We keep getting asked for a pump that workshops, small plants and waste-oil collectors can run off their air line. They move oil, sludge and dirty water, so motors and shaft seals don't last. I want us to make our own air-operated double diaphragm pump, about 5,000 a year. It has to prime itself, survive running dry, and simply stall when someone shuts the outlet, then start again by itself wherever it stopped.

Air is 7 bar at most, through a 10 mm tube. With the outlet open I want 8 m³/h on no more than 1,600 L/min of free air, and it should still push against 6 bar when throttled right down. Grains up to 4 mm must go through. Both liquid connections are G1 female to ISO 228 and face the same end, because that's where the customers' pipes come from. Some will want to pipe the exhaust away, so that port is G3/4 female; otherwise it needs silencing. It stands on a flat plate, held by four M10 bolts, in a space 420 long, 260 wide and 490 high. One person has to carry it, so 13 kg at most.

Customers do their own repairs. They must be able to get at the air valve without opening the liquid side, and at the liquid valves without touching the air side. We're an aluminium foundry with a machine shop. We don't weld, and each pump is put together by one fitter with hand tools and an arbor press.

## Design

**What 8 m³/h at 7 bar means**

8 m³/h is 133 L/min. The worst load on the moving parts comes with full air pressure and an open outlet, when no liquid pressure balances the diaphragm. The worst load on the housings comes at stall, with 7 bar on both sides of the fed diaphragm. Delivery against 6 bar from 7 bar air calls for equal areas on the air and liquid sides.

**How large a diaphragm**

The rolling wall runs from radius 45 to 90 mm, so the effective diameter is about 135 mm. At a 24 mm stroke, π × 67.5² × 24 = 0.34 L, or 0.69 L a cycle, and 8 m³/h takes 194 cycles a minute.

An effective diameter of 100 mm gives 0.38 L a cycle and needs over 350 cycles a minute, with two reversals of the air valve in each. Filling the 260 mm width allows about 165 mm, but thrust rises to 15 kN. If the pump grows with its area, mass goes to about 11 × (260/230)² = 14 kg, over the limit. The 230 mm rim stays.

Thrust is π × 67.5² × 0.7 = 10.0 kN; I design the plates for 10.6 kN. The shaft carries about 9 kN against the other chamber's exhaust pressure.

**Reversing without a dead point**

The simplest air valve is one slide knocked over by the diaphragm plate. Its lands must be wider than its ports, or supply air blows straight to exhaust at mid-travel. It can then stop with both chambers shut, and nothing moves it on.

So there are two stages. The inward-moving plate strikes a 5 mm pin that carries a small pilot slide. The pilot vents one of two 16 mm pistons, and cavity pressure drives that piston outward, which pulls the main slide across. Until the pilot vents, the main slide stays at its old end and the shaft keeps being driven. The force is π × 8² × 0.7 = 140 N, against an estimated 80 N of friction, still to be tested.

The pilot vents 10 mm from mid-stroke, 5 mm before a bumper lands. The main ports are 5.5 × 14 mm slots of 70 mm², matched by 9.5 mm airways; the main slide's lands are 6 mm. Both slides are acetal on a lapped stainless plate. Air holds them down, and an O-ring keeps the main slide seated when there is no air.

**Diaphragms, plates and shaft**

The diaphragm is nitrile rubber, for oil, moulded round nylon cloth that carries the tension. Rubber 3 mm thick is clamped to 2.5 mm, and 5 mm beads at rim and centre sit in grooves that squeeze them to 4 mm. Ribbed A380 plates hold the middle. The outer plate has a 5 mm edge radius for the rubber to roll on.

The shaft is 18 mm hardened 420 stainless in acetal bushes. Each end takes an M10 bolt; the pull alone puts 9,000 / 58 = 155 MPa in its thread.

**Passing grit past the balls**

Four 40 mm rubber balls rest on rubber seats with a 28 mm bore. A lift of 8 mm on a 45° seat opens 8/√2 = 5.7 mm. Round the lifted inlet ball the gap is 5.4 mm when centred. The lifted ball can shift about 1.3 mm into the space between two ribs, which leaves 4.1 mm on the tight side. Four cast ribs guide each ball and stop it on faces at 50° to its axis, too blunt to wedge it.

Each seat is squeezed from 9 to 8 mm. A metal collar 1.5 mm high round the recess and both bolts sets that squeeze and backs the flange ears.

**Housings that the foundry can cast**

The fluid cover is an A356 dome with both ducts cast in. Its wall sees 0.7 × 117 / (2 × 4.5) = 9 MPa. Eight M8 bolts hold it: π × 94.5² × 0.7 / 8 = 2.5 kN each, against about 6 kN of preload at 10 N m. Its 14 mm flanges are too thick for sound pressure casting, so it is gravity die cast, with straight ducts drawn on two slides.

The manifolds are gravity cast too, each on a sand core that leaves through three mouths. The inlet manifold carries the feet. Fluid covers and manifolds must be heat-treated to T6 for the sake of their flange ears; the model still has them as cast. Quenching may warp them, so they are to be machined afterwards. The centre block is gravity cast with cored pockets, then bored and drilled with straight airways.

The air cover has even walls and no undercuts, so it is pressure die cast in A380. One cover serves both ends, because the gasket blanks the pin hole and channel not in use.

**The smaller pieces at 5,000 a year**

- Diaphragms and seats are compression moulded.
- Slides and muffler are injection moulded, with even walls and draft; the slides' faces are lapped.
- Diaphragm plates, carriage and valve cover are die cast, with a flat place for the gate.
- Shaft, pins, pistons and bushes are turned.
- The port plate is laser-cut, drilled, ground and lapped.
- Gaskets and bumpers are cut with steel-rule dies.

Fasteners, balls, O-rings, U-cups, the push-in fitting and the muffler's porous sleeve are bought.

**Building it from the middle outwards**

1. Shaft U-cups go into the block; shaft and piston bushes are pressed in.
2. Plate seal, port plate and main slide go in from above, then pistons, pilot pins and pin bushes from the ends.
3. Pilot slide and carriage drop in, and the valve cover closes the cavity.
4. Gaskets and air covers are screwed on from inside the air chambers.
5. One diaphragm is bolted to the shaft, held by its spanner flats. The shaft slides through and the other diaphragm follows.
6. Fluid covers, balls, seats and manifolds go on; then muffler, fitting and nameplate.

Only the bushes and the nameplate's rivets are pressed, and nothing is welded.

**Check against the brief**

- 8 m³/h on 1,600 L/min: to be tested. I estimate 8.8 m³/h on 1,400 L/min. The fitting's 8 mm bore has only 50 mm², less than the airways.
- 6 bar delivery: met, with about 6.9 bar at stall after the shaft's area is taken off, less seal friction.
- 4 mm grains: not shown, with only 4.1 mm at the tight side of a displaced inlet ball. Casting tolerance can use that up; the opposite side is then over 6 mm wide. The ribs must hold the ball closer to the middle, or the pocket and its housing must grow.
- Space: met, 377 × 230 × 443 mm in 420 × 260 × 490 mm.
- Mass: met, about 11 kg of the 13 kg allowed.
- Liquid ports: met, both G1 and facing one end.
- Air tube and exhaust: met, 10 mm push-in and G3/4 with a removable muffler.
- Four M10 bolts: met, 12 mm open slots at 232 × 136 mm.
- Priming, dry running, stall and restart: to be tested. The two-stage valve removes the dead point.
- Separate service: missed for the air valve, met for the liquid valves. Both slides and the carriage come out under five screws, and the balls come out with the manifolds. The pistons, pilot pins, their seals and the pressed bushes come out only from the block's ends, and the port plate is trapped under the piston rods, so renewing any of those opens the liquid side. For pistons and pins to draw inwards and lift out from above, with the plate after them, the valve cavity, now 52 mm long, must outgrow the 59 mm pins, and the pistons must sit a good 1 mm higher to clear the port plate. That alone isn't enough. The pins' O-rings lie behind pressed bushes, and a cavity over 56 mm long cuts away the shoulders behind the piston bushes and runs into the cover's screws. Still to be worked out are a seal that each pin carries through its 15 mm travel, shorter piston bushes, and a longer valve cover with its screws further out. Even then the pressed bushes stay behind the covers, and renewing them opens the liquid side; whether customers can live with that is still to be asked.
- Fitter's tools: met, with hexagon keys, spanners and the arbor press.

Weak spots still open:

- The flange ears reach an estimated 70 MPa under bolts and pressure. As cast they would yield at about 90, and a margin of 90 / 70 = 1.3 is too thin against a burst. T6 gives a yield of at least 150, which makes it 150 / 70 = 2.1; a pressure test has to confirm it.
- The outer plate reaches an estimated 93 MPa with the outlet open, which needs a fatigue test.
- The wall round the inlet ball is only about 3.4 mm at its thinnest. Pressure puts just 0.7 × 25.6 / 3.4 = 5 MPa in it, but how far a shifted casting slide can thin it has to be settled before release.
- The bumpers cushion an overrun but cannot hold full thrust if the air valve sticks, and the pilot then has 2 mm to spare. A metal stop between inner plate and air cover must land within those 2 mm.
- The diaphragm rubber settles, so the cover bolts need retightening after the first day.

The model that follows doesn't have this way into the air valve, the surer passage for grains round the inlet balls, the T6 treatment or the metal stops yet, and that holds up its release.

design.py (build123d, millimetres) builds the pieces and their assembly, and ends with product, the parts list, where each made piece names the folder of its shop programs. Its other words: bodies: what moves as one, the first standing still; joins: how the copies of a body hold; joints: a tree, each at 0 in the pose drawn; stops: copies that meet at the end of a range; followers: pushed along until they touch; order: each copy with the way it comes from, and how far; show: about six seconds of the product at work; pushed: stays until it is moved on; slings: cloth or cord fast to two bodies; yearly: how many are made in a year; spec: the ratings, loads, sizes and flows of such a product. Part 1 of 2:

FILE: design.py
"""1-inch air-operated double diaphragm pump: 7 bar, 9 m3/h, 24 mm stroke, pilot-operated slide valve."""
from functools import cache
from math import atan, cos, radians, sin, sqrt, tan

from build123d import *


# Layout
AXIS_Z, INLET_Z, OUTLET_Z = 220, 49, 420
STROKE, TRAVEL = 24, 30  # at rated flow, and from bumper to bumper
DRAFT = 1.5
SLOPE = tan(radians(DRAFT))
G1, G34, G12 = (33.25, 2.309), (26.44, 1.814), (20.96, 1.814)  # ISO 228 pipe threads: diameter, pitch
GASKET_T, GASKET_FIT = 1, 0.9  # fibre sheet, free and squeezed
SEAL_T, SEAL_FIT, SEAL_PLAY = 1.5, 1.25, 0.2  # rubber sheet, the depth of its recess and its room at the edge

# Centre block, from the middle of the shaft
BLOCK_R, BLOCK_END = 67, 53
PAD_Y, PAD_L, PAD_H = -68, 65, 43
AIR_Z, AIR_BOSS_D, AIR_DEPTH, AIR_BORE = 44, 29, 19, 12
EXHAUST_TILT, EXHAUST_OFF, EXHAUST_SEAT, EXHAUST_BOSS_D = 45, 13, 73, 36
EXHAUST_DEPTH, EXHAUST_BORE, EXHAUST_REACH = 21, 16, 81
TIE_R, TIE_DEPTH = 52, 21  # four M8 to each air cover
TIES = [(TIE_R * cos(radians(a)), TIE_R * sin(radians(a))) for a in range(45, 360, 90)]
SHAFT_D, SHAFT_BORE, BUSH_D, BUSH_L, CUP_D, CUP_L = 18, 18.5, 26, 16, 24, 6  # the close bore backs the U-cups
LID_Z, LID_L, LID_Y, LID_R, LID_T, LID_HOLE = 57.5, 72, (-28.5, 34.5), 5, 6, 4.5
LID_SCREWS = [(-27, -23), (27, -23), (-32, 11), (32, 11), (0, 30.5)]
NAME_L, NAME_H, NAME_T, NAME_R, NAME_HOLE, RIVET_X = 60, 40, 0.5, 1.5, 2.2, 27

# Air valve
FLOOR_Z, CAVITY_L, CAVITY_Y, CAVITY_R, LEDGE = 28.2, 52, (-17, 24.5), 4.5, 3
grown = lambda length, ys, radius, by: (length + 2 * by, (ys[0] - by, ys[1] + by), radius + by)
CAVITY, LID = (CAVITY_L, CAVITY_Y, CAVITY_R), (LID_L, LID_Y, LID_R)
LID_SEAT, LID_RECESS, PLATE_RECESS = grown(*LID, 0.5), grown(*CAVITY, LEDGE), (37, (-11, CAVITY_Y[1]), CAVITY_R)
LID_SEAL, LID_WINDOW, PLATE_SEAL = grown(*LID_RECESS, -SEAL_PLAY), grown(*CAVITY, -SEAL_PLAY), grown(*PLATE_RECESS, -SEAL_PLAY)
SEAL_WINDOWS = [(0, (10, (-7.5, 21), 1.5)), *[(x, (6.4, ys, 1.5)) for x in (-12, 12) for ys in ((-7.5, 10.5), (14, 21))]]  # x and outline
PLATE_T, PLATE_SINK, PLATE_HOLE, PLATE_SCREWS = 3.8, 7, 3.4, [(x, y) for x in (-21, 21) for y in (-11, 11)]
PLATE_Z, PLATE_L, PLATE_Y = FLOOR_Z + PLATE_T, CAVITY_L - 1, (CAVITY_Y[0] + 0.5, CAVITY_Y[1] - 0.5)
PORT_D, PORT_L, PORT_PITCH, WELL_D, AIRWAY_D, AIRWAY_Z = 5.5, 14, 12, 8, 9.5, 20  # 70 mm2 throughout, for 9 m3/h
PILOT_D, PILOT_PITCH, PILOT_Y, PILOT_AIRWAY_D, PILOT_AIRWAY_Z = 3, 11, 17, 4, 21
LAP, PILOT_LAP, PILOT_TRAVEL = 0.25, 0.5, 15  # how far a slide goes past its middle before a port vents
PORTS, PILOT_PORTS = [(k * PORT_PITCH, 0) for k in (-1, 0, 1)], [(k * PILOT_PITCH, PILOT_Y) for k in (-1, 0, 1)]  # left, exhaust, right
AIRWAY_L, PILOT_AIRWAY_L = BLOCK_END - PORT_PITCH + 2, BLOCK_END - PILOT_PITCH
PLATE_TAP, LID_TAP, RIVET_DEPTH = 8, 10, 4.5
DRAIN_Y, DRAIN_SLOT, DRAIN_DEPTH = 14, 11, 34
PISTON_Z, PISTON_D, PISTON_L, PISTON_BUSH_D, PISTON_BUSH_L, ROD_R, NECK_R = 39, 16, 13, 20, 25, 4.5, 3
PIN_Z, PIN_D, PIN_HOLE, PIN_BUSH_D, PIN_BUSH_L, PIN_RING_D, PIN_RING_ROOM = 35, 5, 7, 10, 16, 8.4, 2.8
SLIDE_H, SLIDE_FOOT, SLIDE_WALL, TRAY_L, TRAY_W, TRAY_H = 8, 2, 2.7, 16, 13.6, 4.7
SLIDE_RING, LAPPING = (7, 3, 2.6), 0.1  # bore, free and squeezed cord of a 50 Shore O-ring, which presses with 12 N; stock on the slides' faces
FORK_X, FORK_T, CARRIAGE_TOP, CARRIAGE_W = 19.5, 3, 48, 18
PILOT_END, PILOT_FORK_T, PILOT_H = (CAVITY_L - PILOT_TRAVEL) / 2, 2.5, 10
BUSH_TIGHT, BUSH_LEAD, BUSH_BORE, PIN_BUSH_BORE = 0.08, (1, 0.4), SHAFT_D + 0.25, PIN_D + 0.2  # bores as turned: pressing closes them by 0.1
CUP_LEAD = (2.5, 0.9)  # the piston's U-cup goes in lips first
PISTON_R, PIN_R, PISTON_BOSS, FORK_PLAY = PISTON_D / 2 - 0.15, PIN_D / 2 - 0.02, (1.5, 6), 0.15
PISTON_BACK = BLOCK_END + GASKET_FIT - PORT_PITCH / 2
CUP_GROOVE = (5, 10, 5)  # from, to, radius
FORK_GROOVE = (PISTON_BACK - FORK_X - 2 * FORK_PLAY, PISTON_BACK - FORK_X + FORK_T + 0.05, NECK_R)  # the pistons only pull, so the play lies behind the fork
PISTON_END = FORK_GROOVE[1] + 2.5
GASKET_R, CHANNEL_DEPTH = BLOCK_R - 0.5, 2.5
PILOT_CHANNEL = [(PILOT_Y, PILOT_AIRWAY_Z), (0, PISTON_Z), (-PILOT_Y, PILOT_AIRWAY_Z)]  # in the air cover, from the pilot airway to the piston's back

# Covers and diaphragms
RIM_R, BOLT_R, BOLT_HOLE, FLANGE_T, WALL = 115, 104, 9, 6, 4.5
BOLT_ANGLES = [22.5 + 45 * k for k in range(8)]
BOLTS = [(BOLT_R * cos(radians(a)), BOLT_R * sin(radians(a))) for a in BOLT_ANGLES]
AIR_COVER_H, AIR_FLOOR_T, NUT_SEAT = 41.5, 6.5, 32
LIP_H, DOME_H, DOME_R, RING_R, DUCT_OFF, DUCT_R, SUCTION_R, HOUSING_R, SADDLE_Y = 9, 55, 117, 39.5, 38, 22, 26, 29, 37.6
HOUSING_LEAN = 0.8  # the draft of the ball housing's flanks leaves room for a 20 mm socket on the lowest bolts
RUBBER_T, RUBBER_FIT, CLAMP_R, BEAD_R, BEAD_D, ROLL_H = 3, 2.5, 90, 94.5, 5, 13
DISC_R, HUB_R, LAND_R, INNER_T, INNER_H, OUTER_H, OUTER_LIP, SPIGOT = 50, 10, 24, 4.5, 14, 20, 8, 3
EDGE_R, BLEND_R, HUB_BEAD_R, BEAD_DEPTH = 5, 8, 14.5, 0.75  # radii of the metal edges that the rubber rolls on and of the convolution's feet
RELIEF, PLY_T, PLY_SPAN = (RUBBER_T - RUBBER_FIT) / 2, 0.5, (HUB_R + 0.5, 98)  # the plates squeeze the rubber only inside LAND_R
GATE_W, GATE_T = 10, 2  # a flat pad on each plate's rim takes the gate, clear of the faces that seal and strike
BUMPER_D, BUMPER_BORE, BUMPER_T, SHAFT_WASHER = 30, 17.5, 6, (10.5, 20, 2)
AIR_X = BLOCK_END + GASKET_FIT
RUBBER_X = AIR_X + AIR_COVER_H
FLUID_X = RUBBER_X + RUBBER_FIT
DUCT_X = FLUID_X + DUCT_OFF
HUB_X = RUBBER_X - INNER_H
SHAFT_END, SHAFT_BOLT, SHAFT_TAP, FLAT_AF, FLAT_L = HUB_X + SPIGOT, 10, 21, 16, 10
BOLT_RING, SHAFT_BOLT_L = (2, 1.55), 50  # O-ring cord, free and squeezed
FLAT_X, FLAT_RAMP, ROLL = HUB_X - 2 - FLAT_L / 2, 30, (DISC_R - EDGE_R, CLAMP_R)
PIN_SPARE = 2  # the pilot trips 5 before the bumper lands, and can go this much further
PIN_TIP, STRIKE_R = HUB_X - TRAVEL / 2 + PILOT_TRAVEL / 2 - PIN_SPARE, round(sqrt(PILOT_Y ** 2 + PIN_Z ** 2))
PIN_GROOVE = (PIN_TIP - PILOT_END - FORK_PLAY, PIN_TIP - PILOT_END + PILOT_FORK_T + FORK_PLAY, 1.5)
PIN_END = PIN_GROOVE[1] + 2.5
AIR_HOLES = [(SHAFT_D + 2, [(0, 0)]), (BOLT_HOLE, TIES), (AIRWAY_D, [(0, AIRWAY_Z)])]
AIR_COVER_HOLES = [*AIR_HOLES, (PIN_HOLE, [(PILOT_Y, PIN_Z), (-PILOT_Y, PIN_Z)])]  # one cover suits both ends: the gasket blanks the spare pin hole and channel
GASKET_HOLES = [*AIR_HOLES, (PIN_HOLE, [(PILOT_Y, PIN_Z)]), (PILOT_AIRWAY_D + 1, PILOT_CHANNEL[:1]), (PISTON_D, [(0, PISTON_Z)])]

# Manifolds and ball valves
TOP_FACE, BOTTOM_FACE, GAP = 123.5, -140, 1.5
COLLAR_INSET = 4  # a collar in the gap, this far inside the flange's edge, centres each seat, limits its squeeze and backs the ears round their bolts
DIAMOND_R, EAR_R, EAR_Y, EAR_T, OUTLET_EAR_T = 37.5, 10.5, 46, 15, 20
TUBE_R, BORE_R, PORT_X, BOSS_R, BOSS_L, PORT_DEPTH, PORT_LEAD = 18.5, 14.5, -203, 22.5, 36, 25, 1
CAP_R, CAP_Z = 35.5, -48
FOOT_X, FOOT_W, FOOT_Y, FOOT_H, SLOT_W, SLOT_Y, GUSSET_T, CHANNEL_H = 116, 32, 89, 19, 12, 68, 3.5, 8
BALL_D, LIFT, POCKET_R, THROAT_R, STOP_LEAN = 40, 8, 25.5, 12, 40
SEAT_D, SEAT_BORE, SEAT_H, SEAT_CONE, RECESS = 60, 28, 9, 3, 6.5
SEAT_Z = (RECESS - GAP - SEAT_H) / 2  # from the face that holds the recess
BALL_Z = SEAT_Z + SEAT_H - SEAT_CONE - SEAT_BORE / 2 + BALL_D / sqrt(2)
OUTLET_FACE = AXIS_Z + TOP_FACE + GAP - OUTLET_Z
INLET_FACE = AXIS_Z + BOTTOM_FACE - GAP - INLET_Z
DUCTS = [(-DUCT_X, 0, 0), (DUCT_X, 0, 0)]
EARS = [(x, y) for x in (-DUCT_X, DUCT_X) for y in (-EAR_Y, EAR_Y)]
RECESS_D, SPOT_D = SEAT_D + 0.5, 17
MUFFLER_R, MUFFLER_L, FLUTES, FLUTE_Z, MUFFLER_WALL, MUFFLER_THREAD = 23, 58, 16, 11, 3, 14
MUFFLER_JOINT, JOINT_L, SLEEVE = (43, 1.5), 8, (28, 36)  # the body screws onto the base, over the sleeve

EXHAUST = Plane(Plane.XY.rotated((90 + EXHAUST_TILT, 0, 0)).location * Pos(0, -EXHAUST_OFF, EXHAUST_SEAT))
ON = (Align.CENTER, Align.CENTER, Align.MIN)
UNDER = (Align.CENTER, Align.CENTER, Align.MAX)
CUT = Mode.SUBTRACT


def outline(*corners):
    """A polygon; a third number rounds that corner."""
    with BuildSketch() as s:
        with BuildLine():
            Polyline([c[:2] for c in corners], close=True)
        make_face()
        for c in corners:
            if len(c) == 3:
                fillet(s.vertices().sort_by_distance(c[:2])[0], c[2])
    return s.sketch


def turned(*corners, plane=Plane.XY):
    """A round body about the plane's x axis, from corners (along, radius)."""
    with BuildPart() as p:
        with BuildSketch(plane):
            add(outline(*corners))
        revolve(axis=Axis(plane.origin, plane.x_dir))
    return p.part


def lofted(*sections):
    """A body with straight flanks through (plane, corners) sections."""
    with BuildPart() as p:
        for plane, corners in sections:
            with BuildSketch(plane):
                add(outline(*corners))
        loft(ruled=True)
    return p.part


def rib(corners, root, tip):
    """A rib in the xy plane, from its outline (x, y); it thins from root to tip, each (x, thickness)."""
    with BuildPart() as p:
        with BuildSketch():
            add(outline(*corners))
        extrude(amount=root[1], both=True)
        with BuildSketch(Plane.XZ):
            add(outline((root[0], -root[1] / 2), (tip[0], -tip[1] / 2), (tip[0], tip[1] / 2), (root[0], root[1] / 2)))
        extrude(amount=-2 * RIM_R, mode=Mode.INTERSECT)
        fillet([e for e in p.edges() if (e @ 0).Z * (e @ 1).Z > 0 and abs(e.center().X - root[0]) > 0.1], 0.38 * tip[1])
    return p.part


def blend(part, radius, longer_than=0):
    """Rounds the seams of the part's last feature."""
    fillet([e for e in part.edges(Select.NEW) if e.length > longer_than], radius)


def around(angles):
    return Locations(*[Rot(a, 0, 0) for a in angles])


def drilled(d, depth, tap=0, tap_depth=0):
    """A hole down from z = 0 with the drill's point, and its thread at the major diameter."""
    mouth = [(0, tap / 2), (-tap_depth, tap / 2), (-tap_depth, d / 2)] if tap else [(0, d / 2)]
    return turned((0, 0), *mouth, (-depth, d / 2), (-depth - d / 2 * tan(radians(20)), 0), plane=Plane.ZX)


def panel(length, ys, radius):
    """A rounded rectangle, centred in x, between two values of y."""
    return outline(*[(s * length / 2, y, radius) for s, y in ((-1, ys[0]), (1, ys[0]), (1, ys[1]), (-1, ys[1]))])


def diamond(inset=0):
    """The outline of a two-bolt manifold flange."""
    s = (DIAMOND_R - EAR_R) / EAR_Y
    c = sqrt(1 - s * s)
    small, large = EAR_R - inset, DIAMOND_R - inset
    with BuildSketch() as flange:
        with BuildLine() as half:
            ear = ThreePointArc((small * c, EAR_Y + small * s), (0, EAR_Y + small), (-small * c, EAR_Y + small * s))
            side = ThreePointArc((large * c, -large * s), (large, 0), (large * c, large * s))
            Line(side @ 1, ear @ 0)
            Line(ear @ 1, (-large * c, large * s))
            add(half.edges(), rotation=180)
        make_face()
    return flange.sketch


def flange(thickness, draft_axis):
    """A flange on z = 0; its back falls away from the middle both ways along x or y, as draft."""
    reach = EAR_Y + EAR_R + 1
    top = thickness + (EAR_Y * SLOPE if draft_axis == "y" else 0)
    with BuildPart() as p:
        with BuildSketch():
            add(diamond())
        extrude(amount=top + 1)
        with BuildSketch(Plane.YZ if draft_axis == "y" else Plane.XZ):
            add(outline((-reach, 0), (reach, 0), (reach, top - reach * SLOPE), (0, top), (-reach, top - reach * SLOPE)))
        extrude(amount=reach, both=True, mode=Mode.INTERSECT)
        fillet([e for e in p.edges() if min(v.Z for v in e.vertices()) > 1 and e.length > 5 and tuple(e.center())[draft_axis == "y"] ** 2 > 1], 1.5)
    return p.part


@cache
def ball_cage(top):
    """Four ribs over a flange face at z = 0 that guide the ball and stop its lift.."""
    lean, guide = radians(STOP_LEAN), BALL_D / 2 + 0.8
    height = lambda r: BALL_Z + LIFT + (BALL_D / 2 - r * sin(lean)) / cos(lean)
    with BuildPart() as p:
        with BuildSketch(Plane.XY.offset(RECESS + 1)):
            Rectangle(70, 3.5, rotation=45)
        extrude(amount=top - RECESS - 1, taper=-0.7)
        mirror(about=Plane.YZ)
        add(turned((0, 0), (0, guide + 0.8), (height(guide), guide), (height(THROAT_R), THROAT_R), (top + 1, THROAT_R - top * SLOPE / 2), (top + 1, 0), plane=Plane.ZX), mode=CUT)
    return p.part


# ---- Wetted castings ----

@cache
def upper_duct():
    """The fluid cover's discharge passage."""
    r = SEAT_BORE / 2
    return Pos(DUCT_OFF) * turned((TOP_FACE + 4, 0), (TOP_FACE + 4, r + 0.05), (58, r - 1.1), (40, 11, 4), (40, 0), plane=Plane.ZX)


@cache
def lower_duct():
    """The fluid cover's suction passage with the ball's pocket."""
    with BuildPart() as p:
        add(turned((-1, 0), (-1, POCKET_R + 0.4), (44, POCKET_R - 0.4, 6), (52, SUCTION_R - 4.4, 6), (81, SUCTION_R - 5, 6), (99, 13, 4), (99, 0), plane=Plane.ZX))
        add(ball_cage(100), mode=CUT)
    return Pos(DUCT_OFF, 0, BOTTOM_FACE) * p.part


def dome(radius, edge, *skirt):
    """Half a section of a cap about the dome's centre, out to the radius edge, closed by corners (x, radius)."""
    at = lambda r: (DOME_H - DOME_R + sqrt(radius ** 2 - r ** 2), r)
    with BuildSketch() as s:
        with BuildLine():
            ThreePointArc(at(edge), at(edge / 2), at(6))
            Polyline(at(edge), *skirt, (at(6)[0], 0), at(6))
        make_face()
    return s.sketch


def liquid_chamber():
    with BuildPart() as p:
        with BuildSketch():
            add(dome(DOME_R - WALL, CLAMP_R - EDGE_R - 0.5, (-2, CLAMP_R - EDGE_R - 0.1), (-2, 0)))
        revolve(axis=Axis.X)
    return p.part


def chamber_lip():
    """What is cut from the chamber's mouth to round it for the diaphragm.."""
    r = CLAMP_R - EDGE_R
    return turned((-1, 0), (EDGE_R + 0.02, 0), (EDGE_R + 0.02, r), (0, r, EDGE_R), (0, CLAMP_R + 1), (-1, CLAMP_R + 1))


def bead_groove():
    """A groove on x = 0 for half of the diaphragm's rim bead.."""
    return turned(*[(x, BEAD_R + s * BEAD_D / 2) for x, s in ((-1, -1), (BEAD_DEPTH, -1), (BEAD_DEPTH, 1), (-1, 1))])


@cache
def fluid_cover_body():
    """The outside of the fluid cover: x from its sealing face, z from the shaft."""
    rim = lambda x: RIM_R + (x - LIP_H) * SLOPE
    side = lambda r, z, lean=1.3: (Plane.XY.offset(z), [(1, -r - lean), (DUCT_OFF, -r), (DUCT_OFF, r), (1, r + lean)])
    under, ring_x = TOP_FACE - EAR_T, DUCT_OFF + DUCT_R + 0.5
    with BuildPart() as sides:
        add(lofted(side(16, 36), side(DUCT_R, 58), side(DUCT_R, RIM_R + 2)))
        add(lofted(side(17, -36), side(SUCTION_R, -58), side(SUCTION_R, -87), side(HOUSING_R, -94, HOUSING_LEAN), side(HOUSING_R, -RIM_R - 2, HOUSING_LEAN)))
        add(turned((0, 0), (0, rim(0)), (DUCT_OFF, rim(DUCT_OFF)), (DUCT_OFF, 0)), mode=Mode.INTERSECT)
    with BuildPart() as p:
        with BuildSketch():  # dome, lipped rim and centre ring
            add(dome(DOME_R, 97, (2, 97), (2, 0)))
            add(outline((0, 0), (0, rim(0)), (LIP_H, RIM_R), (LIP_H, RIM_R - 3.5, 1), (FLANGE_T, RIM_R - 3.8, 1), (FLANGE_T, 0)))
            add(outline((44, RING_R - 5), (ring_x, RING_R - 4.2, 1.2), (ring_x, RING_R - 0.6, 1.2), (44, RING_R + 0.2)))
        revolve(axis=Axis.X)
        with around([0, 45, 135, 180, 225, 315]):
            add(rib([(2, RING_R - 3), (55, RING_R - 3), (43, 70, 90), (LIP_H - 0.7, 105, 8), (LIP_H - 0.7, RIM_R - 1.5), (2, RIM_R - 1.5)], (2, 5.5), (56, 3.5)))
        blend(p, 2, 30)
        for angle in (0, 90):  # the cross inside the ring
            with BuildSketch(Plane.YZ.offset(46)):
                Rectangle(2 * RING_R - 5, 3.6, rotation=angle)
            extrude(amount=DOME_H + 2 - 46, taper=DRAFT)
        with around(BOLT_ANGLES):  # bolt pads, each with a short rib up the dome
            add(Pos(0, BOLT_R) * turned((3, 0), (3, 9.3), (LIP_H, 9), (LIP_H, 0)))
            add(rib([(4, 73), (4, 96.6), (22, 90, 8), (29, 73)], (4, 5.5), (30, 3.5)))
        blend(p, 1.5, 15)
        add(sides.part)  # the ducts meet the dome without a blend
        with Locations((DUCT_OFF, 0, 0)):
            add(turned((36, 0), (36, 16), (58, DUCT_R), (under + 3, DUCT_R), (under + 3, 0), plane=Plane.ZX))
            add(turned((-36, 0), (-36, 17), (-58, SUCTION_R), (-87, SUCTION_R), (-94, HOUSING_R), (BOTTOM_FACE + 1, HOUSING_R), (BOTTOM_FACE + 1, 0), plane=Plane.ZX))
        add(lofted(*[(Plane.YZ.offset(x), [(-SADDLE_Y, z), (SADDLE_Y, z), (SADDLE_Y, z + 2), (w, TOP_FACE), (-w, TOP_FACE), (-SADDLE_Y, z + 2)])
                     for x, w, z in ((0, 19, under), (DUCT_OFF, 20.5, under + 1))]))
        add(Pos(DUCT_OFF, 0, TOP_FACE) * Rot(180, 0, 0) * flange(EAR_T - 1, "x"))
        with Locations((DUCT_OFF, EAR_Y, under), (DUCT_OFF, -EAR_Y, under)):  # pads under the nuts
            Cylinder(7.5, 3, align=ON)
        with Locations((DUCT_OFF, 0, BOTTOM_FACE)):
            add(flange(EAR_T - 1, "x"))
        with BuildSketch(Plane.XY.offset(BOTTOM_FACE + 1)):  # pads under the bolt heads, tied to the housing
            with Locations((DUCT_OFF, EAR_Y), (DUCT_OFF, -EAR_Y)):
                Circle(8.5)
            with Locations((DUCT_OFF, 0)):
                Rectangle(4, 2 * EAR_Y)
        extrude(amount=EAR_T)
        with BuildSketch(Plane.YZ.offset(DUCT_OFF + DUCT_R - 1.5)):  # flow arrow
            add(outline((-1.5, 65), (1.5, 65), (1.5, 86), (5, 86), (0, 96), (-5, 86), (-1.5, 86)))
        extrude(amount=2.5)
    return p.part


@cache
def make_fluid_cover():
    with BuildPart() as p:
        add(fluid_cover_body())
        for room in (liquid_chamber(), chamber_lip(), bead_groove(), upper_duct(), lower_duct()):
            add(room, mode=CUT)
        for z, depth in ((TOP_FACE, GAP), (BOTTOM_FACE - GAP, GAP + RECESS)):
            with BuildSketch(Plane.XY.offset(z)):
                add(Pos(DUCT_OFF) * diamond(COLLAR_INSET))
            extrude(amount=GAP)
            with Locations((DUCT_OFF, 0, z)):
                Cylinder(RECESS_D / 2, depth, align=ON, mode=CUT)
        with BuildSketch(Plane.YZ):
            with Locations(*BOLTS):
                Circle(BOLT_HOLE / 2)
        extrude(amount=LIP_H, mode=CUT)
        with Locations(*[(DUCT_OFF, y, z) for y in (EAR_Y, -EAR_Y) for z in (TOP_FACE - EAR_T / 2, BOTTOM_FACE + EAR_T / 2)]):
            Cylinder(BOLT_HOLE / 2, EAR_T + 4, mode=CUT)
    return p.part


def tube():
    """A manifold's pipe along x, with its port boss and its round, closed end."""
    return turned((PORT_X, 0), (PORT_X, BOSS_R, 2), (PORT_X + BOSS_L, BOSS_R, 2), (PORT_X + BOSS_L + 1.5, TUBE_R, 2),
                  (DUCT_X + TUBE_R, TUBE_R, TUBE_R - 0.5), (DUCT_X + TUBE_R, 0))


def tube_bore():
    return turned((PORT_X - 1, 0), (PORT_X - 1, BORE_R), (DUCT_X + BORE_R, BORE_R, BORE_R - 0.5), (DUCT_X + BORE_R, 0))


def port_thread():
    """G1 port, ISO 228, with a countersink and the tap drill's run-out."""
    core = (G1[0] - G1[1]) / 2
    return turned((PORT_X, 0), (PORT_X, G1[0] / 2 + PORT_LEAD), (PORT_X + PORT_LEAD, G1[0] / 2), (PORT_X + PORT_DEPTH, G1[0] / 2),
                  (PORT_X + PORT_DEPTH, core), (PORT_X + PORT_DEPTH + 5, core), (PORT_X + PORT_DEPTH + 5, 0))


@cache
def outlet_body():
    with BuildPart() as cap:
        add(turned((OUTLET_FACE + 1, 0), (OUTLET_FACE + 1, CAP_R), (CAP_Z + CAP_R, CAP_R, CAP_R - 0.5), (CAP_Z + CAP_R, 0), plane=Plane.ZX))
        Cylinder(TUBE_R - 0.5, 25, align=UNDER)
        blend(cap, 3)
        with Locations((0, 0, OUTLET_FACE)):
            add(flange(OUTLET_EAR_T + 1.3, "y"))
            Box(4, 2 * CAP_R + 4, OUTLET_EAR_T + 7, align=ON)
    with BuildPart() as p:
        add(tube())
        with Locations(*DUCTS):
            add(cap.part)
    return p.part


@cache
def outlet_passage():
    r = CAP_R - 5
    with BuildPart() as pocket:
        add(turned((OUTLET_FACE - 1, 0), (OUTLET_FACE - 1, POCKET_R), (OUTLET_FACE + 12, POCKET_R), (OUTLET_FACE + 19, r), (CAP_Z + r, r, r - 0.5), (CAP_Z + r, 0), plane=Plane.ZX))
        Cylinder(BORE_R - 0.5, 25, align=UNDER)
        add(Pos(0, 0, OUTLET_FACE) * ball_cage(56), mode=CUT)
    with BuildPart() as p:
        add(tube_bore())
        with Locations(*DUCTS):
            add(pocket.part)
    return p.part


@cache
def make_outlet_manifold():
    with BuildPart() as p:
        add(outlet_body())
        add(outlet_passage(), mode=CUT)
        add(port_thread(), mode=CUT)
        with Locations(*[(x, 0, OUTLET_FACE) for x, _, _ in DUCTS]):
            Cylinder(RECESS_D / 2, RECESS, align=ON, mode=CUT)
        with Locations(*[(x, y, OUTLET_FACE + OUTLET_EAR_T) for x, y in EARS]):
            Cylinder(SPOT_D / 2, 10, align=ON, mode=CUT)
            Cylinder(BOLT_HOLE / 2, OUTLET_EAR_T, align=UNDER, mode=CUT)
    return p.part


def foot():
    """A gusseted channel with a slot at each tip, drafted both ways along y."""
    floor, lean = -INLET_Z, FOOT_Y * SLOPE / 2
    across = lambda y, w, z0, z1: (Plane.XZ.offset(y), [(-w, z0), (w, z0), (w, z1), (-w, z1)])
    with BuildPart() as p:
        with BuildSketch(Plane.YZ):
            add(outline((0, floor), (0, 3), (-16, 3), (-49, floor + FOOT_H + 0.6, 4), (-FOOT_Y, floor + FOOT_H - 0.2, 1), (-FOOT_Y, floor)))
        extrude(amount=FOOT_W, both=True)
        add(lofted(across(0, FOOT_W / 2 + lean, floor, 4), across(FOOT_Y, FOOT_W / 2, floor, 4)), mode=Mode.INTERSECT)
        inner = FOOT_W / 2 - GUSSET_T
        add(lofted(across(2, inner - 0.3, floor + FOOT_H + 1.8, 5), across(54, inner + 0.6, floor + FOOT_H + 0.6, 5)), mode=CUT)
        add(lofted(across(0, 7.5, floor - 1, floor + CHANNEL_H), across(FOOT_Y, 7.5 + lean, floor - 1, floor + CHANNEL_H + lean)), mode=CUT)
        with BuildSketch(Plane.XY.offset(floor)):
            tip, root = SLOT_W / 2 + 0.3, SLOT_W / 2 - 0.3
            add(outline((-tip, -FOOT_Y - 1), (tip, -FOOT_Y - 1), (root, -SLOT_Y + SLOT_W / 2, root - 0.3), (-root, -SLOT_Y + SLOT_W / 2, root - 0.3)))
        extrude(amount=FOOT_H + 2, mode=CUT)
        with BuildSketch(Plane.XZ.offset(FOOT_Y)):  # ejector marks
            with Locations((-11.2, floor + 14), (11.2, floor + 14)):
                Circle(3)
        extrude(amount=-0.5, mode=CUT)
        mirror(about=Plane.XZ)
    return p.part


def foot_hollows():
    """They core out both feet from below.."""
    with BuildPart() as p:
        with BuildSketch(Plane.XY.offset(FOOT_H - WALL - INLET_Z)):
            with GridLocations(2 * FOOT_X, 0, 2, 1):
                RectangleRounded(FOOT_W - 12, 2 * SLOT_Y - 26, 2)
        extrude(amount=-75, taper=-2)
    return p.part


@cache
def inlet_body():
    with BuildPart() as p:
        add(tube())
        with Locations(*DUCTS):
            Cylinder(TUBE_R - 0.5, INLET_FACE - 1, align=ON)
            add(Pos(0, 0, INLET_FACE) * Rot(180, 0, 0) * flange(EAR_T, "y"))
        with Locations(*[(x, y, INLET_FACE - EAR_T) for x, y in EARS]):  # flat seats for the nuts
            Cylinder(SPOT_D / 2, 3, align=UNDER, mode=CUT)
        with Locations((-FOOT_X, 0, 0), (FOOT_X, 0, 0)):
            add(foot())
        add(foot_hollows(), mode=CUT)
        with BuildSketch(Plane.YZ):  # keel between the feet
            add(outline((-2, -10), (2, -10), (2, 12 - INLET_Z, 1.5), (-2, 12 - INLET_Z, 1.5)))
        extrude(amount=FOOT_X - FOOT_W / 2 + 1, both=True)
        blend(p, 1.5, 100)
    return p.part


@cache
def inlet_passage():
    with BuildPart() as p:
        add(tube_bore())
        with Locations(*DUCTS):
            Cylinder(BORE_R - 0.5, INLET_FACE + 1, align=ON)
    return p.part


@cache
def make_inlet_manifold():
    with BuildPart() as p:
        add(inlet_body())
        add(inlet_passage(), mode=CUT)
        add(port_thread(), mode=CUT)
        with Locations(*[(x, y, INLET_FACE - EAR_T) for x, y in EARS]):
            Cylinder(BOLT_HOLE / 2, EAR_T, align=ON, mode=CUT)
    return p.part


# ---- Air side ----

@cache
def air_chamber():
    """The room inside the air cover.."""
    with BuildPart() as p:
        add(turned((AIR_COVER_H + 1, 0), (AIR_FLOOR_T, 0), (AIR_FLOOR_T, 62, 2), (11, 62.5, 3),
                   (AIR_COVER_H - 3.5, CLAMP_R - 1.5), (AIR_COVER_H, CLAMP_R + 1), (AIR_COVER_H + 1, CLAMP_R + 1.5)))
    return p.part


@cache
def air_cover_body():
    """The outside of the air cover: x from its face on the block."""
    back = AIR_COVER_H - FLANGE_T
    with BuildPart() as p:
        add(turned((0, 0), (0, BLOCK_R - 0.5), (9, BLOCK_R, 3), (back, 94.5, 2), (back, 100.3, 1), (26, 100.8, 1.2), (26, 104, 1.2), (back, 104.5, 1),
                   (back, RIM_R - 0.3, 1.5), (AIR_COVER_H, RIM_R), (AIR_COVER_H, 0)))
        with around(BOLT_ANGLES):  # nut bosses on long ribs
            add(Pos(0, BOLT_R) * turned((23.5, 0), (23.5, 10, 1), (back + 1, 10.5), (back + 1, 0)))
            add(rib([(3, 60), (3, 67), (25, 95.5), (back + 1, 96), (back + 1, 60)], (back + 1, 5), (2, 3)))
        with around(range(45, 360, 90)):  # swellings round the screw heads
            add(Pos(0, BLOCK_R - 9) * turned((2, 0), (2, 11.5, 2), (18, 12.2), (18, 0)))
        with around([a + 22.5 for a in BOLT_ANGLES]):  # short ribs between them
            add(rib([(20, 72), (20, 80, 3), (27.5, 102.5), (back + 1, 102.5), (back + 1, 72)], (back + 1, 4.4), (19, 3)))
    return p.part


@cache
def nut_pockets():
    with BuildPart() as p:
        with BuildSketch(Plane.YZ.offset(NUT_SEAT)):
            with PolarLocations(BOLT_R, len(BOLTS), BOLT_ANGLES[0]):
                RegularPolygon(6.7, 6, major_radius=False, rotation=30)
        extrude(amount=-10, taper=-DRAFT)
    return p.part


@cache
def make_air_cover():
    with BuildPart() as p:
        add(air_cover_body())
        for room in (air_chamber(), nut_pockets(), Pos(AIR_COVER_H) * Rot(0, 0, 180) * bead_groove()):
            add(room, mode=CUT)
        with BuildSketch(Plane.YZ):
            for d, places in AIR_COVER_HOLES:
                with Locations(*places):
                    Circle(d / 2)
        extrude(amount=AIR_FLOOR_T, mode=CUT)
        for ends in (PILOT_CHANNEL[:2], PILOT_CHANNEL[1:]):
            with BuildSketch(Plane.YZ):
                SlotArc(Edge.make_line(*ends), PILOT_AIRWAY_D)
            extrude(amount=CHANNEL_DEPTH, mode=CUT)
        with BuildSketch(Plane.YZ.offset(NUT_SEAT)):
            with Locations(*BOLTS):
                Circle(BOLT_HOLE / 2)
        extrude(amount=AIR_COVER_H - NUT_SEAT, mode=CUT)
    return p.part


@cache
def block_pockets():
    """The hollows that lighten the block's +x end.."""
    side = [(20, -9, 4), (21, 12, 4), (31, 16, 3), (34, 24, 3), (52, 23, 4), (60, 8, 10), (60, -10, 10), (53, -25, 4), (38, -27, 4)]
    bottom = [(-9, -20, 4), (9, -20, 4), (26, -38, 4), (25, -53, 4), (10, -60, 10), (-10, -60, 10), (-25, -53, 4), (-26, -38, 4)]
    with BuildPart() as p:
        for corners in (side, [(-c[0], *c[1:]) for c in side], bottom):
            with BuildSketch(Plane.YZ.offset(BLOCK_END + 2)):
                add(outline(*corners))
            extrude(amount=3 - BLOCK_END, taper=DRAFT)
        with Locations(EXHAUST):
            add(turned((0, 0), (0, 18), (-30, 18), (-38, 13), (-EXHAUST_REACH - 8, 13, 12), (-EXHAUST_REACH - 8, 0), plane=Plane.ZX), mode=CUT)
    return p.part


@cache
def block_body():
    """The outside of the centre block."""
    with BuildPart() as p:
        Cylinder(BLOCK_R, 2 * BLOCK_END, rotation=(0, 90, 0))
        add(Pos(0, 0, AIR_Z) * turned((PAD_Y, 0), (PAD_Y, AIR_BOSS_D / 2), (-28, AIR_BOSS_D / 2 + 1.2), (-28, 0), plane=Plane.YZ))
        blend(p, 3)
        with BuildSketch(Plane.XZ.offset(-PAD_Y)):
            RectangleRounded(PAD_L, PAD_H, 2)
        extrude(amount=-10, taper=-DRAFT)
        blend(p, 1.5, 50)
        with BuildSketch(Plane.XZ.offset(-PAD_Y)):  # a neck flares from the air boss into the pad
            add(outline((-16, 20), (16, 20), (8, 22.5, 5), (8, AIR_Z), (-8, AIR_Z), (-8, 22.5, 5)))
        extrude(amount=-20, taper=-DRAFT)
        with Locations(EXHAUST):
            add(turned((0, 0), (0, EXHAUST_BOSS_D / 2), (-22, EXHAUST_BOSS_D / 2 + 0.8), (-22, 0), plane=Plane.ZX))
        blend(p, 3)
    return p.part


@cache
def make_centre_block():
    with BuildPart() as airways:  # all that is drilled for the +x side
        for (y, z), hole in [((0, AIRWAY_Z), drilled(AIRWAY_D, AIRWAY_L)),
                             ((PILOT_Y, PILOT_AIRWAY_Z), drilled(PILOT_AIRWAY_D, PILOT_AIRWAY_L)),
                             *[(tie, drilled(6.8, TIE_DEPTH + 4, 8, TIE_DEPTH)) for tie in TIES]]:
            add(Plane.YZ * Pos(y, z, BLOCK_END) * hole)
        with Locations(Plane.YZ.offset(BLOCK_END)):
            for (y, z), d, depth in [((0, 0), BUSH_D, BUSH_L), ((0, 0), CUP_D, BUSH_L + CUP_L), ((0, PISTON_Z), PISTON_BUSH_D, PISTON_BUSH_L), ((0, PISTON_Z), PISTON_D, 30),
                                     ((PILOT_Y, PIN_Z), PIN_BUSH_D, PIN_BUSH_L), ((PILOT_Y, PIN_Z), PIN_RING_D, PIN_BUSH_L + PIN_RING_ROOM), ((PILOT_Y, PIN_Z), PIN_D + 0.5, 30)]:
                with Locations((y, z)):
                    Cylinder(d / 2, depth, align=UNDER)
        with BuildSketch(Plane.XY.offset(FLOOR_Z)):
            with Locations(PORTS[2]):
                SlotOverall(PORT_L, WELL_D, rotation=90)
        extrude(amount=AIRWAY_Z - FLOOR_Z - 2)
        add(Pos(PILOT_PITCH, PILOT_Y, FLOOR_Z) * drilled(PILOT_D, FLOOR_Z - PILOT_AIRWAY_Z + 1))
    with BuildPart() as p:
        add(block_body())
        for half in (block_pockets(), airways.part):
            add(half, mode=CUT)
            add(half.mirror(Plane.YZ), mode=CUT)
        Cylinder(SHAFT_BORE / 2, 2 * BLOCK_END, rotation=(0, 90, 0), mode=CUT)
        for z, shape in ((LID_Z, LID_SEAT), (LID_Z - SEAL_FIT, LID_RECESS), (FLOOR_Z, CAVITY), (FLOOR_Z - SEAL_FIT, PLATE_RECESS)):  # cover and plate sit on metal
            with BuildSketch(Plane.XY.offset(z)):
                add(panel(*shape))
            extrude(amount=BLOCK_R - z, mode=CUT)
        with BuildSketch(Plane.XY.offset(FLOOR_Z)):  # both slides vent into this slot
            SlotArc(Edge.make_line((0, (WELL_D - PORT_L) / 2), (0, DRAIN_Y)), WELL_D)
        extrude(amount=-DRAIN_SLOT, mode=CUT)
        add(Pos(0, DRAIN_Y, FLOOR_Z) * drilled(AIR_BORE, DRAIN_DEPTH), mode=CUT)
        with Locations(*[(x, y, LID_Z) for x, y in LID_SCREWS]):
            add(drilled(3.3, LID_TAP + 1.2, 4, LID_TAP), mode=CUT)
        with Locations(*[(x, y, FLOOR_Z) for x, y in PLATE_SCREWS]):
            add(drilled(2.5, PLATE_TAP + 1, 3, PLATE_TAP), mode=CUT)
        with Locations(Plane.XZ.offset(-PAD_Y) * Pos(0, AIR_Z)):  # G1/2 air port, ISO 228
            add(drilled(19, AIR_DEPTH + 3, G12[0], AIR_DEPTH), mode=CUT)
            Cylinder(AIR_BORE / 2, CAVITY_Y[0] - PAD_Y + 1, align=UNDER, mode=CUT)
        with Locations(EXHAUST):  # G3/4 exhaust port, ISO 228
            add(drilled(24.5, EXHAUST_DEPTH + 3, G34[0], EXHAUST_DEPTH), mode=CUT)
            add(drilled(EXHAUST_BORE, EXHAUST_REACH), mode=CUT)
        with Locations(*[Plane.XZ.offset(-PAD_Y) * Pos(x, 0) for x in (-RIVET_X, RIVET_X)]):
            add(drilled(2, RIVET_DEPTH), mode=CUT)
    return p.part


def make_block_gasket():
    """The actuator piston stops on the air cover through its window.."""
    with BuildPart() as p:
        with BuildSketch():
            Circle(GASKET_R)
            for d, places in GASKET_HOLES:
                with Locations(*places):
                    Circle(d / 2, mode=CUT)
        extrude(amount=GASKET_T)
    return p.part


def make_valve_cover():
    with BuildPart() as p:
        with BuildSketch():
            add(panel(*LID))
        extrude(amount=LID_T, taper=DRAFT)
        fillet(p.edges().group_by(Axis.Z)[-1], 0.5)
        for y, top in ((0, CARRIAGE_TOP), (PILOT_Y, PLATE_Z + PILOT_H + 0.3)):  # the carriage runs under one rib, the other keeps the pilot slide down
            with BuildSketch():
                with Locations((0, y)):
                    SlotOverall(36, 4)
            extrude(amount=top - LID_Z, taper=DRAFT)
        with Locations(*LID_SCREWS):
            Cone(LID_HOLE / 2, LID_HOLE / 2 + 0.2, LID_T, align=ON, mode=CUT)
    return p.part


def make_cover_gasket():
    with BuildPart() as p:
        with BuildSketch():
            add(panel(*LID_SEAL))
            add(panel(*LID_WINDOW), mode=CUT)
        extrude(amount=SEAL_T)
    return p.part


def make_port_plate():
    with BuildPart() as p:
        with BuildSketch():
            add(panel(PLATE_L, PLATE_Y, CAVITY_R))
            with Locations(*PORTS):
                SlotOverall(PORT_L, PORT_D, rotation=90, mode=CUT)
            with Locations(*PILOT_PORTS):
                Circle(PILOT_D / 2, mode=CUT)
        extrude(amount=PLATE_T)
        with Locations(*[(x, y, PLATE_T) for x, y in PLATE_SCREWS]):
            CounterSinkHole(PLATE_HOLE / 2, PLATE_SINK / 2, counter_sink_angle=90)
    return p.part


def make_plate_seal():
    """Narrow webs of 60 Shore, which squeeze without bending the plate.."""
    with BuildPart() as p:
        with BuildSketch():
            add(panel(*PLATE_SEAL))
            for x, window in SEAL_WINDOWS:
                add(Pos(x) * panel(*window), mode=CUT)
        extrude(amount=SEAL_T)
    return p.part


def make_main_slide(stock=0):
    """Its hollow joins one chamber port to the exhaust. Its lands are wider than the ports, so no air blows through at mid-travel.."""
    length, width, land = 2 * (PORT_PITCH - LAP) - PORT_D, PORT_L + 1, PORT_D + 2 * LAP
    with BuildPart() as p:
        for size, top in (((length + 2 * land, width + 6), SLIDE_FOOT), ((length + 2 * SLIDE_WALL, width + 2 * SLIDE_WALL), SLIDE_H)):
            with BuildSketch(Plane.XY.offset(-stock)):
                RectangleRounded(*size, 3)
            extrude(amount=top + stock, taper=1)
        with BuildSketch(Plane.XY.offset(-stock)):
            RectangleRounded(length, width, 2)
        extrude(amount=SLIDE_H - SLIDE_WALL + stock, taper=1, mode=CUT)
        with BuildSketch(Plane.XY.offset(SLIDE_H)):  # an oblong tray for the O-ring and the carriage's boss, which enters only lengthwise
            RectangleRounded(TRAY_L + 4.4, TRAY_W + 4.4, 3.5)
        extrude(amount=TRAY_H, taper=0.6)
        with BuildSketch(Plane.XY.offset(SLIDE_H)):
            RectangleRounded(TRAY_L, TRAY_W, 1.5)
        extrude(amount=TRAY_H, taper=-0.6, mode=CUT)
    return p.part


def make_pilot_slide(stock=0):
    """A hollow foot on a beam whose forks sit in the pins' grooves. It feeds one piston before it vents the other.."""
    length = 2 * (PILOT_PITCH - PILOT_LAP) - PILOT_D
    with BuildPart() as p:
        with BuildSketch(Plane.XY.offset(PILOT_H)):
            Rectangle(2 * PILOT_END, 6.6)
        extrude(amount=-2.5)
        with BuildSketch(Plane.XY.offset(PILOT_H)):
            RectangleRounded(length + 2 * PILOT_D + 0.5, 8.4, 1.5)
        extrude(amount=-PILOT_H - stock, taper=1)
        with BuildSketch(Plane.XY.offset(-stock)):
            RectangleRounded(length, PILOT_D + 0.6, 1)
        extrude(amount=PILOT_H - 2.5 + stock, taper=1, mode=CUT)
        with BuildSketch(Plane.XY.offset(PILOT_H - 2.5)):
            with GridLocations(2 * PILOT_END - PILOT_FORK_T, 0, 2, 1):
                Rectangle(PILOT_FORK_T, 6.6)
        extrude(amount=3.5 - PILOT_H, taper=0.6)
        with BuildSketch(Plane.YZ.offset(PILOT_END - 2), Plane.YZ.offset(2 - PILOT_END)):
            add(outline((-1.75, 0), (1.75, 0), (1.6, PIN_Z - PLATE_Z + 2.2, 1.2), (-1.6, PIN_Z - PLATE_Z + 2.2, 1.2)))
        extrude(amount=2, both=True, mode=CUT)
    return p.part


def make_carriage():
    """A bridge whose boss drives the main slide and presses on its O-ring, z from the pistons' axis.."""
    top, boss = CARRIAGE_TOP - PISTON_Z, PLATE_Z + SLIDE_H + SLIDE_RING[2] - PISTON_Z
    with BuildPart() as p:
        with BuildSketch(Plane.XY.offset(top)):
            Rectangle(2 * FORK_X + 0.2, CARRIAGE_W)
        extrude(amount=-FORK_T, taper=DRAFT)
        with BuildSketch(Plane.XY.offset(top)):
            with GridLocations(2 * FORK_X - FORK_T, 0, 2, 1):
                Rectangle(FORK_T + 0.2, CARRIAGE_W)
        extrude(amount=-top - 3.5, taper=DRAFT)
        with BuildSketch(Plane.YZ):
            add(outline((-NECK_R - 0.5, -4), (NECK_R + 0.5, -4), (NECK_R + 0.2, NECK_R + 0.4, NECK_R), (-NECK_R - 0.2, NECK_R + 0.4, NECK_R)))
        extrude(amount=FORK_X + 1, both=True, mode=CUT)
        with BuildSketch(Plane.XY.offset(top - FORK_T)):
            RectangleRounded(TRAY_L - 0.2, TRAY_W - 0.3, 2)
        extrude(amount=boss - top + FORK_T, taper=DRAFT)
        add(turned((boss, 0), (boss, SLIDE_RING[0] / 2), (top, SLIDE_RING[0] / 2 - 0.2), (top, 0), plane=Plane.ZX), mode=CUT)  # vents the inside of the ring
    return p.part


def groove(start, end, root, r):
    return [(start, r), (start, root), (end, root), (end, r)]


def make_piston():
    """From its back toward the carriage: a boss that stops it and lets air in behind it, and grooves for U-cup and fork.."""
    r, (lead, step), (back, boss) = PISTON_R, BUSH_LEAD, PISTON_BOSS
    return turned((0, 0), (0, boss), (back, boss), (back, r - step), (back + lead, r), *groove(*CUP_GROOVE, r), (PISTON_L - lead, r), (PISTON_L, r - step),
                  (PISTON_L, ROD_R), *groove(*FORK_GROOVE, ROD_R), (PISTON_END, ROD_R), (PISTON_END, 0))


def make_pilot_pin():
    """From the tip that the inner plate strikes to the groove for the pilot slide.."""
    return turned((0, 0), (0, PIN_R - 0.5), (0.5, PIN_R), *groove(*PIN_GROOVE, PIN_R), (PIN_END - 0.5, PIN_R), (PIN_END, PIN_R - 0.5), (PIN_END, 0))


def bush(outside, bore, length, mouth=BUSH_LEAD):
    """An acetal bush, pressed against a shoulder, with a lead-in at the end that goes in first and one in its mouth.."""
    r, (lead, step) = (outside + BUSH_TIGHT) / 2, BUSH_LEAD
    return turned((0, bore / 2 + mouth[1]), (0, r), (length - lead, r), (length, r - step), (length, bore / 2), (mouth[0], bore / 2))


def make_shaft_bush():
    return bush(BUSH_D, BUSH_BORE, BUSH_L)


def make_piston_bush():
    return bush(PISTON_BUSH_D, PISTON_D, PISTON_BUSH_L, CUP_LEAD)


def make_pin_bush():
    return bush(PIN_BUSH_D, PIN_BUSH_BORE, PIN_BUSH_L)


# ---- Pumping parts ----

def make_shaft():
    r, ramp = SHAFT_D / 2, FLAT_L / 2 + 2 / tan(radians(FLAT_RAMP))
    with BuildPart() as p:
        add(turned((0, 0), (0, r), (SHAFT_END - 2, r), (SHAFT_END, r - 0.8), (SHAFT_END, 0)))
        add(Plane.YZ * Pos(0, 0, SHAFT_END) * drilled(8.5, SHAFT_TAP + 4, SHAFT_BOLT, SHAFT_TAP), mode=CUT)
        with BuildSketch(Plane.XZ):  # spanner flats, ramped to pass the seals
            add(Pos(FLAT_X, FLAT_AF / 2) * outline((-FLAT_L / 2, 0), (FLAT_L / 2, 0), (ramp, 2), (-ramp, 2)))
            mirror(about=Plane.XZ)
        extrude(amount=r, both=True, mode=CUT)
        mirror(about=Plane.YZ)
    return p.part


def make_bumper():
    """Polyurethane of 95 Shore, stretched onto the shaft; it cushions a stroke that overruns."""
    return make_ring(BUMPER_BORE, BUMPER_D, BUMPER_T)


def convolution(x):
    """Three tangent arcs that bulge toward +x, at x from the middle of the diaphragm's wall."""
    r0, r1 = ROLL
    turn = 2 * atan(2 * ROLL_H / (r1 - r0))
    rise, run = BLEND_R - (BLEND_R - x) * cos(turn), (BLEND_R - x) * sin(turn)
    with BuildLine() as line:
        TangentArc((x, r0), (rise, r0 + run), tangent=(0, 1))
        ThreePointArc((rise, r0 + run), (ROLL_H + x, (r0 + r1) / 2), (rise, r1 - run))
        TangentArc((x, r1), (rise, r1 - run), tangent=(0, -1))
    return line.edges()


def membrane(thickness, *span):
    """Half a section of a convoluted disc, between two radii."""
    t = thickness / 2
    with BuildSketch() as s:
        with BuildLine():
            add([*convolution(t), *convolution(-t)])
            for foot, edge in zip(ROLL, span):
                Polyline((t, foot), (t, edge), (-t, edge), (-t, foot))
        make_face()
    return s.sketch


def hub_groove(way):
    """The corners of a plate's groove for the diaphragm's centre bead."""
    return [(way * x, HUB_BEAD_R + s * (BEAD_D - x) / 2) for x, s in ((0, -1), (BEAD_DEPTH, -1), (BEAD_DEPTH, 1), (0, 1))]


def gate_pad(x):
    with BuildPart() as p:
        with Locations((x + GATE_T / 2, DISC_R - 0.8)):
            Box(GATE_T, 2, GATE_W)
    return p.part


@cache
def make_diaphragm_ply():
    """Nylon cloth in the middle of the rubber: it carries the pressure, 15 N a mm at 7 bar."""
    with BuildPart() as p:
        with BuildSketch():
            add(membrane(PLY_T, *PLY_SPAN))
        revolve(axis=Axis.X)
    return p.part


@cache
def make_diaphragm():
    """At mid-stroke. The covers clamp its rim, its middle goes with the plates, and the convolution between them rolls."""
    with BuildPart() as p:
        with BuildSketch():
            add(membrane(RUBBER_T, PLY_SPAN[0], RIM_R - 1))
            with Locations((0, BEAD_R), (0, HUB_BEAD_R)):
                Circle(BEAD_D / 2)
            add(membrane(PLY_T, *PLY_SPAN), mode=CUT)
        revolve(axis=Axis.X)
        with BuildSketch(Plane.YZ):
            with Locations(*BOLTS):
                Circle(BOLT_HOLE / 2)
        extrude(amount=RUBBER_T, both=True, mode=CUT)
    return p.part


@cache
def make_inner_plate():
    """Its hub sits on a washer on the shaft's end and backs the bumper; its ring strikes the pilot pin."""
    ring, hole, hub = STRIKE_R, SHAFT_BOLT / 2 + 0.25, BUMPER_D / 2
    floor, recess = SPIGOT + SHAFT_WASHER[2] - INNER_H, SHAFT_WASHER[1] / 2
    with BuildPart() as p:
        add(turned((RUBBER_FIT, hole), (RUBBER_FIT, HUB_R), (0, HUB_R), *hub_groove(-1), (0, LAND_R), (-RELIEF, LAND_R + 2), (-RELIEF, DISC_R, 2.2), (-INNER_T, DISC_R),
                   (-INNER_T, ring + 3, 1), (-INNER_H, ring + 2.6), (-INNER_H, ring - 2.6), (-INNER_T, ring - 3, 1),
                   (-INNER_T, hub, 1), (-INNER_H, hub - 0.4), (-INNER_H, recess + 0.35), (floor, recess + 0.15), (floor, hole + 0.4)))
        with around(range(0, 360, 60)):
            add(rib([(-4, 12), (-4, ring), (-11, ring), (-11, 12)], (-4, 3.6), (-12, 3)))
        add(gate_pad(-INNER_T))
    return p.part

@cache
def make_outer_plate():
    """Ribbed, for the whole thrust of 10.6 kN when the outlet is open; the bolt's O-ring lies in its hub."""
    r, floor = SHAFT_BOLT / 2, OUTER_H - BOLT_RING[1]
    with BuildPart() as p:
        add(turned((0, r + 0.7), *hub_groove(1), (0, LAND_R), (RELIEF, LAND_R + 2), (RELIEF, DISC_R, EDGE_R), (OUTER_LIP, DISC_R), (OUTER_LIP, DISC_R - 3, 0.5),
                   (5, DISC_R - 4, 1), (6, 12.8, 1.5), (OUTER_H, 12.3), (OUTER_H, r + 2.7), (floor, r + 2.6), (floor, r + 0.25)))
        with around(range(0, 360, 36)):
            add(rib([(3, 10), (3, DISC_R - 1.5), (7, DISC_R - 2), (OUTER_H - 0.5, 17, 6), (OUTER_H - 0.5, 10)], (3, 5.2), (OUTER_H, 4.2)))
        add(gate_pad(OUTER_LIP - GATE_T))
    return p.part


@cache
def make_seat():
    r, bore = SEAT_D / 2, SEAT_BORE / 2
    return turned((0, bore), (0, r), (SEAT_H, r), (SEAT_H, bore + SEAT_CONE), (SEAT_H - SEAT_CONE, bore), plane=Plane.ZX)


@cache
def make_ball():
    with BuildPart() as p:
        Sphere(BALL_D / 2)
    return p.part


# ---- Muffler and nameplate ----

@cache
def muffler_flutes():
    """Grooves deeper than the wall, so that they open as slots."""
    root, out = MUFFLER_R - MUFFLER_WALL, MUFFLER_R + 1
    across = lambda z, r, w: (Plane.XY.offset(z), [(r, 0.2 * (out - r) - w), (out, -w), (out, w), (r, w - 0.2 * (out - r))])
    flute = lofted(across(FLUTE_Z, root - 0.4, 2), across(MUFFLER_L + 1, root - 1.8, 2.9))
    with BuildPart() as p:
        with PolarLocations(0, FLUTES):
            add(flute)
    return p.part


def muffler_room():
    r = MUFFLER_R - MUFFLER_WALL
    return turned((0, 0), (0, MUFFLER_JOINT[0] / 2), (JOINT_L, MUFFLER_JOINT[0] / 2), (JOINT_L, r + 0.5), (FLUTE_Z, r + 0.4),
                  (MUFFLER_L - MUFFLER_WALL, r - 0.8), (MUFFLER_L - MUFFLER_WALL, 0), plane=Plane.ZX)


def make_muffler_body():
    with BuildPart() as p:
        add(turned((0, 0), (0, MUFFLER_R + 0.5), (MUFFLER_L, MUFFLER_R - 0.5, 1), (MUFFLER_L, 0), plane=Plane.ZX))
        add(muffler_room(), mode=CUT)
        add(muffler_flutes(), mode=CUT)
    return p.part


def make_muffler_base():
    """G3/4 male thread, ISO 228.."""
    r, t, seat = MUFFLER_JOINT[0] / 2, MUFFLER_WALL, SLEEVE[1] / 2 + 0.2
    return turned((t, 10.2, 1), (t, seat), (JOINT_L, seat + 0.2), (JOINT_L, r), (0, r), (0, G34[0] / 2),
                  (1 - MUFFLER_THREAD, G34[0] / 2), (-MUFFLER_THREAD, G34[0] / 2 - 1), (-MUFFLER_THREAD, 9.8), plane=Plane.ZX)


def make_nameplate():
    with BuildPart() as p:
        with BuildSketch():
            RectangleRounded(NAME_L, NAME_H, NAME_R)
            with GridLocations(2 * RIVET_X, 0, 2, 1):
                Circle(NAME_HOLE / 2, mode=CUT)
        extrude(amount=NAME_T)
    return p.part


# ---- Bought parts ----

def hexagon(flats, height):
    r = flats / 2
    with BuildPart() as p:
        with BuildSketch():
            RegularPolygon(r, 6, major_radius=False)
        extrude(amount=height)
        add(turned((0, 0), (0, r), (0.1 * r, 1.2 * r), (height - 0.1 * r, 1.2 * r), (height, r), (height, 0), plane=Plane.ZX), mode=Mode.INTERSECT)
    return p.part


@cache
def make_bolt(d, length, flats, head):
    with BuildPart() as p:
        add(hexagon(flats, head))
        add(turned((0, 0), (0, d / 2), (0.6 - length, d / 2), (-length, d / 2 - 0.6), (-length, 0), plane=Plane.ZX))
    return p.part


def make_shaft_bolt():
    with BuildPart() as p:
        add(make_bolt(SHAFT_BOLT, SHAFT_BOLT_L, 15, 9.7))
        add(turned((0, 0), (0, 11.1), (1.5, 11.1), (3.2, 6.5), (3.2, 0), plane=Plane.ZX))
    return p.part


def make_nut():
    with BuildPart() as p:
        add(hexagon(13, 6.8))
        Hole(4)
    return p.part


@cache
def make_cap_screw(d, length, head, key):
    with BuildPart() as p:
        add(turned((d, 0), (d, head / 2, 0.4), (0, head / 2), (0, d / 2), (0.5 - length, d / 2), (-length, d / 2 - 0.5), (-length, 0), plane=Plane.ZX))
        with BuildSketch(Plane.XY.offset(d)):
            RegularPolygon(key / 2, 6, major_radius=False)
        extrude(amount=-0.55 * d, mode=CUT)
    return p.part


def make_plate_screw():
    with BuildPart() as p:
        add(turned((0, 0), (0, 3.36), (-1.86, 1.5), (-10, 1.5), (-10, 0), plane=Plane.ZX))
        with BuildSketch():
            RegularPolygon(1, 6, major_radius=False)
        extrude(amount=-1.2, mode=CUT)
    return p.part


@cache
def make_ring(bore, outside, height):
    return turned((0, bore / 2), (0, outside / 2), (height, outside / 2), (height, bore / 2), plane=Plane.ZX)


@cache
def make_o_ring(bore, cord):
    with BuildPart() as p:
        Torus((bore + cord) / 2, cord / 2)
    return p.part
